**Background**

A builder of robot cells lifts finished glass and plastic panels with a vacuum gripper. Some panels come warm from forming. The gripper's holder is settled, and it needs a replaceable vacuum suction cup. A rubber moulding shop with hand-loaded presses will make 20,000 a year.

**Goals**

- At 60 kPa below atmosphere, carry 75 N with the panel level and 38 N with it upright, acceleration included. The theoretical force (vacuum times the area inside the lip) must be four times the level load and about eight times the upright one.
- Take up 3 mm of height error.
- Close on flat panels 2° out of square, and on panels curved one way to a radius of 250 mm.
- Keep the panel off the holder's metal.
- Leave no dark marks.

**Constraints**

- Stay within a 90 mm circle, also when gripping, and reach no more than 15 mm below the backing plate.
- Stand short contact with panels at 150 °C. The panels are dry, without oil.
- Fit the holder:
  - a flat backing plate, at least 65 mm across;
  - six 3 mm pins standing 4 mm out of the plate on a 41 mm circle, in two opposite groups of three, 45° between neighbours;
  - a steel support below: a disc 52.5 mm across and 1.5 mm thick, a collar on it 27.6 mm across and 0.8 mm high, and a boss 19.5 mm across that meets the plate and holds the disc 6 mm from it;
  - a central screw, its head sunk in the support, with a 6 mm air bore.
- Seal against this holder with no separate gasket between support and plate.
- One two-part tool, without sliding side cores. Trimming is by hand.

The designer's answer:

**How much lip the load needs**

The level load settles the diameter. Four times 75 N is 300 N, and at 0.06 MPa that needs 5,000 mm² inside the lip, or a circle of 79.8 mm. I take 80 mm: 0.06 × π × 40² = 302 N. A quarter of that is 75 N and an eighth is 38 N, so both loads ask for the same lip. A 60 mm lip would give 170 N, and a quarter of that is only 42 N.

Upright, the panel hangs by friction. 38 N against 302 N needs a coefficient of 0.13, which dry rubber on clean glass should give easily.

**How much the lip must move**

Three demands share one movement. Height error asks for 3 mm. A panel 2° out of square differs by 80 × tan 2° = 2.8 mm across the lip. A panel of 250 mm radius rises 250 − √(250² − 40²) = 3.2 mm over the same width. I choose 4 mm, which covers each of them singly and would allow 2.5° of tilt (3.5 mm).

A bellows would move further, but the height forbids it. Working up from the free lip, I need 4 mm of stroke, 1 mm of air under the support disc, 1.5 mm for the disc itself and 6 mm between disc and plate. That is 12.5 mm. A second fold with another 4 mm would make it 16.5 mm, past the 15 mm limit, and would let an upright panel sway. So the shape is a stiff flat hub with a single conical skirt.

**A skirt that ends up flat on the panel**

The underside starts level with the stops at 4 mm and falls to the lip at 18°. Over 4 mm of height that takes 4 / tan 18° = 12.3 mm of radius, which puts the root of the cone at 54.8 mm diameter, just outside the support disc. I keep to that one cone. Any heel standing proud of it would meet the panel first as the skirt flattens, and lever the lip off.

The outside slopes at 30°, so the wall tapers from 2.7 mm under the hub to 0.6 mm at the rim. The thick root springs the skirt back and the thin edge follows the surface. At 72 mm diameter a ledge 0.5 mm wide sets the last band back into the cone, by about 0.16 mm there and running out to nothing at the lip, which thins it without making a heel. The lip itself has a flat 0.3 mm wide that touches first.

The skirt bends hardest where it meets the hub. A sharp corner there would start a tear. A fillet would thicken the hinge, so I cut a groove of 1.2 mm radius into the hub's foot instead, leaving a 62 mm neck under a 63 mm hub.

**Stops that let air past**

The panel has to come to rest on rubber, 1 mm below the steel disc. A plain ring would do that, but it would also shut the skirt off from the vacuum just when the full area is needed. I part the ring with eight round channels, 1.5 mm deep at the seat, which run out in the skirt at about 65 mm diameter. Below the level of the disc's face each has about 3.4 mm² open. Together that is 27 mm², close to the 28 mm² of the screw's 6 mm bore.

The channels thin the root to 1.6 mm where they pass under the neck. Even if the whole 302 N went through a ring of that thickness everywhere, the stress would be 302 / (π × 62 × 1.6) = 1 MPa. Silicone of this hardness usually breaks at several times that. Repeated bending is the real question, and only a cycling test will answer it.

**Sealing in a gap I can't adjust**

The boss meets the plate metal on metal, so the gap is 6 mm however hard the screw is turned. That is good for the rubber, since the preload never crushes it, but the pad has to bring its own squeeze. A flat web of 6 mm would have none, and a small moulding error would open a leak. A flat web made thicker would spread the clamping force over about four times the area of a bead.

So the web is 6 mm and carries a half-round bead of 1.2 mm radius on its underside. The squeeze is 1.2 / 7.2 = 17%. With the rubber 0.2 mm and the boss 0.05 mm off size, it stays between 14 and 20%. I estimate 400 to 500 N to press the bead level, still to be tested.

The bead's place is nearly forced. The pin holes reach out to a radius of 22.3 mm and the disc ends at 26.25 mm. On a 48.5 mm circle the bead, with its rounded feet, covers 22.6 to 25.9 mm, outside every hole and wholly on the disc. Above it, the flat top of the hub is pressed against the plate and seals there.

The other fits are loose, because rubber varies: a 53 mm seat for the disc, a 20 mm bore for the boss, and 3.4 mm holes for the 3 mm pins. The collar centres the pad in a step 28 mm across and 1 mm deep, with a 0.3 mm lead-in. The pins stop it turning.

**Rubber for hot, clean panels**

Nitrile would stand oil better, but hot panels age it, and its usual carbon black can mark. Polyurethane wears well but softens well below 150 °C. I take silicone at 50 Shore A, which bears about 180 °C for short times, and leave out the pigment. It swells in oil and petrol, which the brief keeps away.

**One tool, two halves**

Liquid injection with a cold runner would be quicker per piece, but 20,000 a year hardly carries that tooling, and the shop loads its presses by hand. Compression moulding suits the presses; how many cavities the yearly number needs isn't worked out yet, and depends on the cure time. The pad is about 22 cm³, or 25 g at 1.15 g/cm³; I allow 30 g in the robot's load sum.

The core below forms the sealing face, ribs, seat and bead. The cavity above is turned in one piece and forms the whole outside, so no seam crosses the skirt. They part at the upper edge of the lip's rim, which keeps flash off the sealing face and within reach of a hand trimmer. The neck is an undercut, but the 63 mm hub strips through 62 mm with a 1.6% squeeze, so no side cores are needed. Bore, seat and holes widen downward by 1° a side, and the inside corners of the profile have 0.5 mm radii against tearing. After moulding, the pad is trimmed, post-cured and tried on glass.

**Fitting and changing it**

The support goes in from below, boss first. The plate goes on top and is turned until its pins drop into both groups of holes. The screw then draws boss and plate together. A worn pad comes off the same way in reverse. There are no cables or hoses in the pad; air leaves through the screw.

**Check against the brief**

- Theoretical force: met, 302 N, four times 75 N and 7.9 times 38 N.
- Carrying 75 N and 38 N: to be tested. I estimate that the pad pulls off at about 200 N, because the skirt peels before the full area is used. The real margin on the level load is then nearer 2.7 than 4.
- Height error of 3 mm: met, with 4 mm free and an estimated 3.5 mm once clamped.
- Tilt of 2°: met by geometry, 2.8 mm of the 3.5 mm left once clamped.
- Radius of 250 mm: to be tested. It takes 3.2 mm of the same 3.5 mm, which leaves little room, and the push that closes the lip is not yet known. Any two of height error, tilt and curvature, both in full, need more than the stroke. I still have to ask the builder whether they come together. If they do, or if the lip fails to close in the test, the stroke must grow, and the height limit leaves 2.5 mm for that. That would make about 6 mm once clamped, where two of them together need 5.8 to 6.2 mm and all three 9 mm, so the builder may have to ease one of these demands or the height limit.
- Panel off the metal: to be tested. The shape leaves 1 mm free, but the vacuum squeezes the stops and takes up part of it. Thin plastic panels can also bow inward between the stops. Both movements have to be worked out before the tool is cut; if they use up the 1 mm, the seat must be deeper.
- Room: met. The pad is 12.5 mm high, of 15 mm allowed, and the lip spreads to about 82 mm when flat, within the 90 mm circle.
- 150 °C contact: met by the choice of silicone, good for about 180 °C.
- No dark marks: to be tested. There is no pigment to transfer, but silicone can leave traces that trouble later painting. Whether any panel is painted afterwards is a question for the builder.
- Holder fit and sealing without a gasket: sizes met (seat 53 mm for 52.5, step 28 for 27.6, bore 20 for 19.5, holes 3.4 for 3); leakage to be tested.
- Two-part tool, hand trimming: met.

The thin lip is what wears and cuts first. A thicker one would follow curved panels less well, so this stays open until the cycling test shows how long it lasts. If that is too short for the builder, the 0.6 mm edge must be thickened and tried again on curved panels.

design.py (build123d, millimetres) builds the pieces and their assembly, and ends with product, the parts list, where each made piece names the folder of its shop programs. Its other words: order: each copy with the way it comes from, and how far; show: about six seconds of the product at work; stands: false if it is held, hung or bolted down; mounted: what a wall, door or bench holds; part_of: the larger machine; limbs: a latch, tab or flap that bends as part of its piece; yearly: how many are made in a year; spec: the ratings, loads, sizes and flows of such a product; tools: tool points with their payload.

FILE: design.py
"""Flat vacuum pad, 80 mm: one moulding of clear white silicone, 50 Shore A."""
from math import asin, cos, degrees, hypot, pi, radians, sin, tan

from build123d import *


# Skirt
LIP_D = 80
LIP_EDGE = 0.6
SKIRT_SLOPE = 30
BAND_D = 72  # the thin sealing band ends here
LIP_LAND = 0.3  # the flat that touches the work first
CUP_SLOPE = 18  # the underside is one cone from the ribs to the lip, so the flattened skirt keeps its lip on the work
LEDGE_W = 0.5  # the sealing band is set back into that cone by a ledge of this width

# Hub
HEIGHT = 12.5
HUB_D = 63
HUB_EDGE_R = 1
NECK_D = 62
NECK_R = 1.2
BORE_D = 20

# Holes, in two opposite groups
HOLE_D = 3.4  # right through; the holder's ISO 2338 pins of 3 mm stand in them against turning
HOLE_CIRCLE_D = 41
HOLE_PITCH = 45
HOLES_IN_GROUP = 3
HOLE_GROUPS = 2

# Seat for the holder's pad support: a stainless disc with a collar, and a boss that passes through the bore.
# One hollow M10 x 1.5 pad screw, its head sunk in the support, draws the boss against the backing plate, metal on metal.
# So the boss takes the screw's preload, and its length alone sets the squeeze
GRIP = 6  # the gap that collar and boss keep between disc and plate
SEAT_D = 53  # the disc carries the hub out to its rim
STEP_D = 28  # the bore's wider, lower end, which centres the pad on the collar
STEP_DEPTH = 1
STEP_LEAD = 0.3  # lead-in for the collar
BEAD_D = 48.5  # the sealing bead runs outside the bore and all six holes
BEAD_R = 1.2  # the disc presses it level with the seat: 1.2 of 7.2, a squeeze of 17%

# Ribs round the seat end the stroke, 1 mm short of the support's 1.5 mm disc
STROKE = 4  # from first touch until the work lies on the ribs; also the room for the crest of curved work
RIBS = 8
CHANNEL_R = 2  # section of the air channels between the ribs
CHANNEL_DEPTH = 1.5  # at the seat
CHANNEL_SWEEP_R = 7  # their floor runs out in the skirt on this radius

PIN_DRAFT = 1  # bore, seat and holes widen downward
CORNER_R = 0.5  # against tearing, and as a lead-in for the support

POSE = 10

# Rating: a quarter of the theoretical force with the face level, an eighth with it upright
VACUUM_KPA = 60
THEORETICAL_N = VACUUM_KPA / 1000 * pi * (LIP_D / 2) ** 2
RATED_N = round(THEORETICAL_N / 4)
RATED_SHEAR_N = round(THEORETICAL_N / 8)

# Passive movements
TILT = 2.5  # of the work, each way about any level axis
SECTORS = 24  # the skirt is one unbroken ring; its bending is followed in so many sectors
SECTOR_LAP = 0.02  # of each over the next


def skirt_z(r):
    """Height of the skirt's outer face at radius r."""
    return LIP_EDGE + (LIP_D / 2 - r) * tan(radians(SKIRT_SLOPE))


def cup_z(r):
    """Height of the skirt's inner cone at radius r."""
    return (LIP_D / 2 - LIP_LAND - r) * tan(radians(CUP_SLOPE))


def drafted(d, depth):
    """Radius of a cored hole of diameter d, so far below its narrow end."""
    return d / 2 + depth * tan(radians(PIN_DRAFT))


def corners(sketch, *points):
    """The sketch's corners nearest to these points."""
    return [sketch.vertices().sort_by_distance((*p, 0))[0] for p in points]


NECK_X = NECK_D / 2 + NECK_R
NECK_Z = skirt_z(NECK_X) + NECK_R / cos(radians(SKIRT_SLOPE))
BAND_Z = cup_z(BAND_D / 2 - LEDGE_W)
ROOT_R = LIP_D / 2 - LIP_LAND - STROKE / tan(radians(CUP_SLOPE))
SEAT_Z = HEIGHT - GRIP
STEP_Z = SEAT_Z + STEP_DEPTH


def half_section():
    """Hub, bead, neck, skirt and lip, as radius and height."""
    neck_foot = Vector(NECK_X, NECK_Z) + Vector(0, -NECK_R).rotate(Axis.Z, -SKIRT_SLOPE)
    hub_foot = (HUB_D / 2, NECK_Z + (NECK_R**2 - (NECK_X - HUB_D / 2) ** 2) ** 0.5)
    hub_edge = (HUB_D / 2, HEIGHT)
    bore_top, bore_foot = (BORE_D / 2, HEIGHT), (drafted(BORE_D, HEIGHT - STEP_Z), STEP_Z)
    step = [(STEP_D / 2, STEP_Z), (drafted(STEP_D, STEP_DEPTH), SEAT_Z)]
    seat = [(SEAT_D / 2, SEAT_Z), (drafted(SEAT_D, SEAT_Z - STROKE), STROKE)]
    bead_feet = [(BEAD_D / 2 - BEAD_R, SEAT_Z), (BEAD_D / 2 + BEAD_R, SEAT_Z)]
    cup = [(ROOT_R, STROKE), (BAND_D / 2 - LEDGE_W, BAND_Z), (BAND_D / 2, BAND_Z)]
    lip = [(LIP_D / 2 - LIP_LAND, 0), (LIP_D / 2, 0), (LIP_D / 2, LIP_EDGE)]
    with BuildSketch() as section:
        with BuildLine():
            Polyline(hub_foot, hub_edge, bore_top, bore_foot, *step, *seat, *cup, *lip, neck_foot)
            ThreePointArc(neck_foot, (NECK_D / 2, NECK_Z), hub_foot)
        make_face()
        with Locations((BEAD_D / 2, SEAT_Z)):
            Circle(BEAD_R)
        fillet(corners(section, hub_edge), HUB_EDGE_R)
        fillet(corners(section, hub_foot, bore_foot, step[0], *bead_feet, *seat, *cup), CORNER_R)
        chamfer(corners(section, step[1]), STEP_LEAD)
    return Plane.XZ * section.sketch


def make_pad():
    section = half_section()
    with BuildPart() as pad:
        revolve(section, Axis.Z)

        # Channels part the ribs, so that the vacuum reaches the skirt while the work lies on them
        with PolarLocations(SEAT_D / 2, RIBS):
            with Locations((0, 0, STROKE + CHANNEL_DEPTH - CHANNEL_SWEEP_R)):
                Torus(CHANNEL_SWEEP_R - CHANNEL_R, CHANNEL_R, rotation=(90, 0, 0), mode=Mode.SUBTRACT)

        # Holes
        group = HOLE_PITCH * (HOLES_IN_GROUP - 1)
        with Locations((0, 0, SEAT_Z)), PolarLocations(0, HOLE_GROUPS, start_angle=90):
            with PolarLocations(HOLE_CIRCLE_D / 2, HOLES_IN_GROUP, -group / 2, group, endpoint=True):
                Cone(drafted(HOLE_D, GRIP), HOLE_D / 2, GRIP, align=(Align.CENTER, Align.CENTER, Align.MIN), mode=Mode.SUBTRACT)
    return pad.part


if __name__ == "__main__":
    assembly = Compound(children=[
        Location((0, 0, 0), (0, 0, POSE)) * make_pad(),  # Pad-1
    ])

# The hub stays with the holder, and the work bends the skirt up: evenly for the stroke, further on one side for the tilt.
# The bending is gathered at the skirt's root, in the middle of the wall under the neck
BEND_R = NECK_D / 2
BEND_Z = (skirt_z(BEND_R) + cup_z(BEND_R)) / 2
SECTOR_ARC = 360 / SECTORS
BEARINGS = {f"Pad-skirt{k + 1}": k * SECTOR_ARC for k in range(SECTORS)}
TILT_RISE = LIP_D / 2 * tan(radians(TILT))


def bend(rise):
    """The skirt's angle of bend when its lip has risen so far."""
    arm = hypot(LIP_D / 2 - BEND_R, BEND_Z)
    return round(degrees(asin(BEND_Z / arm) - asin((BEND_Z - rise) / arm)), 1)


def span(bearing):
    """From and to along x, for the sector at this bearing."""
    ends = [(ROOT_R + LIP_D / 2) / 2 * cos(radians(bearing + side * SECTOR_ARC / 2)) for side in (-1, 1)]
    off_x = min(bearing % 180, -bearing % 180)
    if off_x <= 45:
        ends.append(LIP_D * cos(radians(bearing)))  # out past the lip
    if off_x < 45:
        ends.append(BORE_D * cos(radians(bearing)))  # in past the root
    return round(min(ends) - SECTOR_LAP, 2), round(max(ends) + SECTOR_LAP, 2)


def skirt_sector(name, bearing):
    """The skirt below the ribs at this bearing; it bends about the tangent to its root, until the lip is level with the ribs."""
    x, y = cos(radians(bearing + POSE)), sin(radians(bearing + POSE))
    return {"name": name, "of": "Pad-1", "box": list(zip(span(bearing), span(bearing - 90), (-1, STROKE - SECTOR_LAP))),
            "at": [BEND_R * x, BEND_R * y, BEND_Z], "axis": [y, -x, 0], "range": [0, bend(STROKE)]}


def stroke(rise):
    """The skirt on level work that has come so much nearer."""
    return {name: bend(rise) for name in BEARINGS}


def tilt(toward):
    """The skirt touching all round on sloping work that is highest toward this bearing."""
    return {name: bend(TILT_RISE * (1 + cos(radians(bearing - toward)))) for name, bearing in BEARINGS.items()}


# The rubber is sold bare, without drives, cables or boards: support, pad screw, plate, valve and ejector belong to the gripper.
product = {
    "name": "Flat silicone vacuum pad, 80 mm",
    "yearly": 20000,
    "part_of": "vacuum gripper of a robot",
    # At work it hangs by its hub, between the holder's support and plate; loose, it lies on its lip
    "stands": False,
    "mounted": ["Pad-1"],  # by the hub, which stands still
    "pieces": {"Pad": {"folder": "pad", "material": "silicone", "finish": "translucent white silicone"}},
    "limbs": [skirt_sector(name, bearing) for name, bearing in BEARINGS.items()],
    "tools": [{"on": "Pad-1", "at": [0, 0, 0], "payload_kg": round(RATED_N / 9.81, 1)}],
    "order": [{"put": ["Pad-1"]}],
    "show": [
        {"move": tilt(0), "seconds": 0.8},  # the lip closes on sloping work
        {"move": tilt(90), "seconds": 0.6},  # and follows it about the other axis
        {"move": tilt(180), "seconds": 0.6},  # and the other way
        {"move": stroke(STROKE), "seconds": 1.2},  # vacuum on: the skirt flattens and spreads
        {"move": stroke(STROKE), "seconds": 1.6},  # the work is held on the ribs
        {"move": stroke(0), "seconds": 1.2},  # vented: the skirt springs back
    ],
    "spec": {
        "size": [LIP_D, LIP_D, HEIGHT],
        "grams": 30,
        "mates": [["Pad-1", f"PCD {HOLE_CIRCLE_D}"]],
        "loads": [
            {"on": "Pad-1", "newtons": RATED_N, "way": [0, 0, -1]},
            {"on": "Pad-1", "newtons": RATED_SHEAR_N, "way": [1, 0, 0]},
        ],
        "flows": [
            # From the cup's mouth to the holder, and from under the skirt between the ribs
            {"of": "air", "bar": -VACUUM_KPA / 100, "in": [0, 0, BAND_Z], "out": [0, 0, HEIGHT - 1], "bore": 6},
            {"of": "air", "bar": -VACUUM_KPA / 100, "in": [ROOT_R, 0, BAND_Z], "out": [0, 0, HEIGHT - 1], "bore": 2},
        ],
    },
}
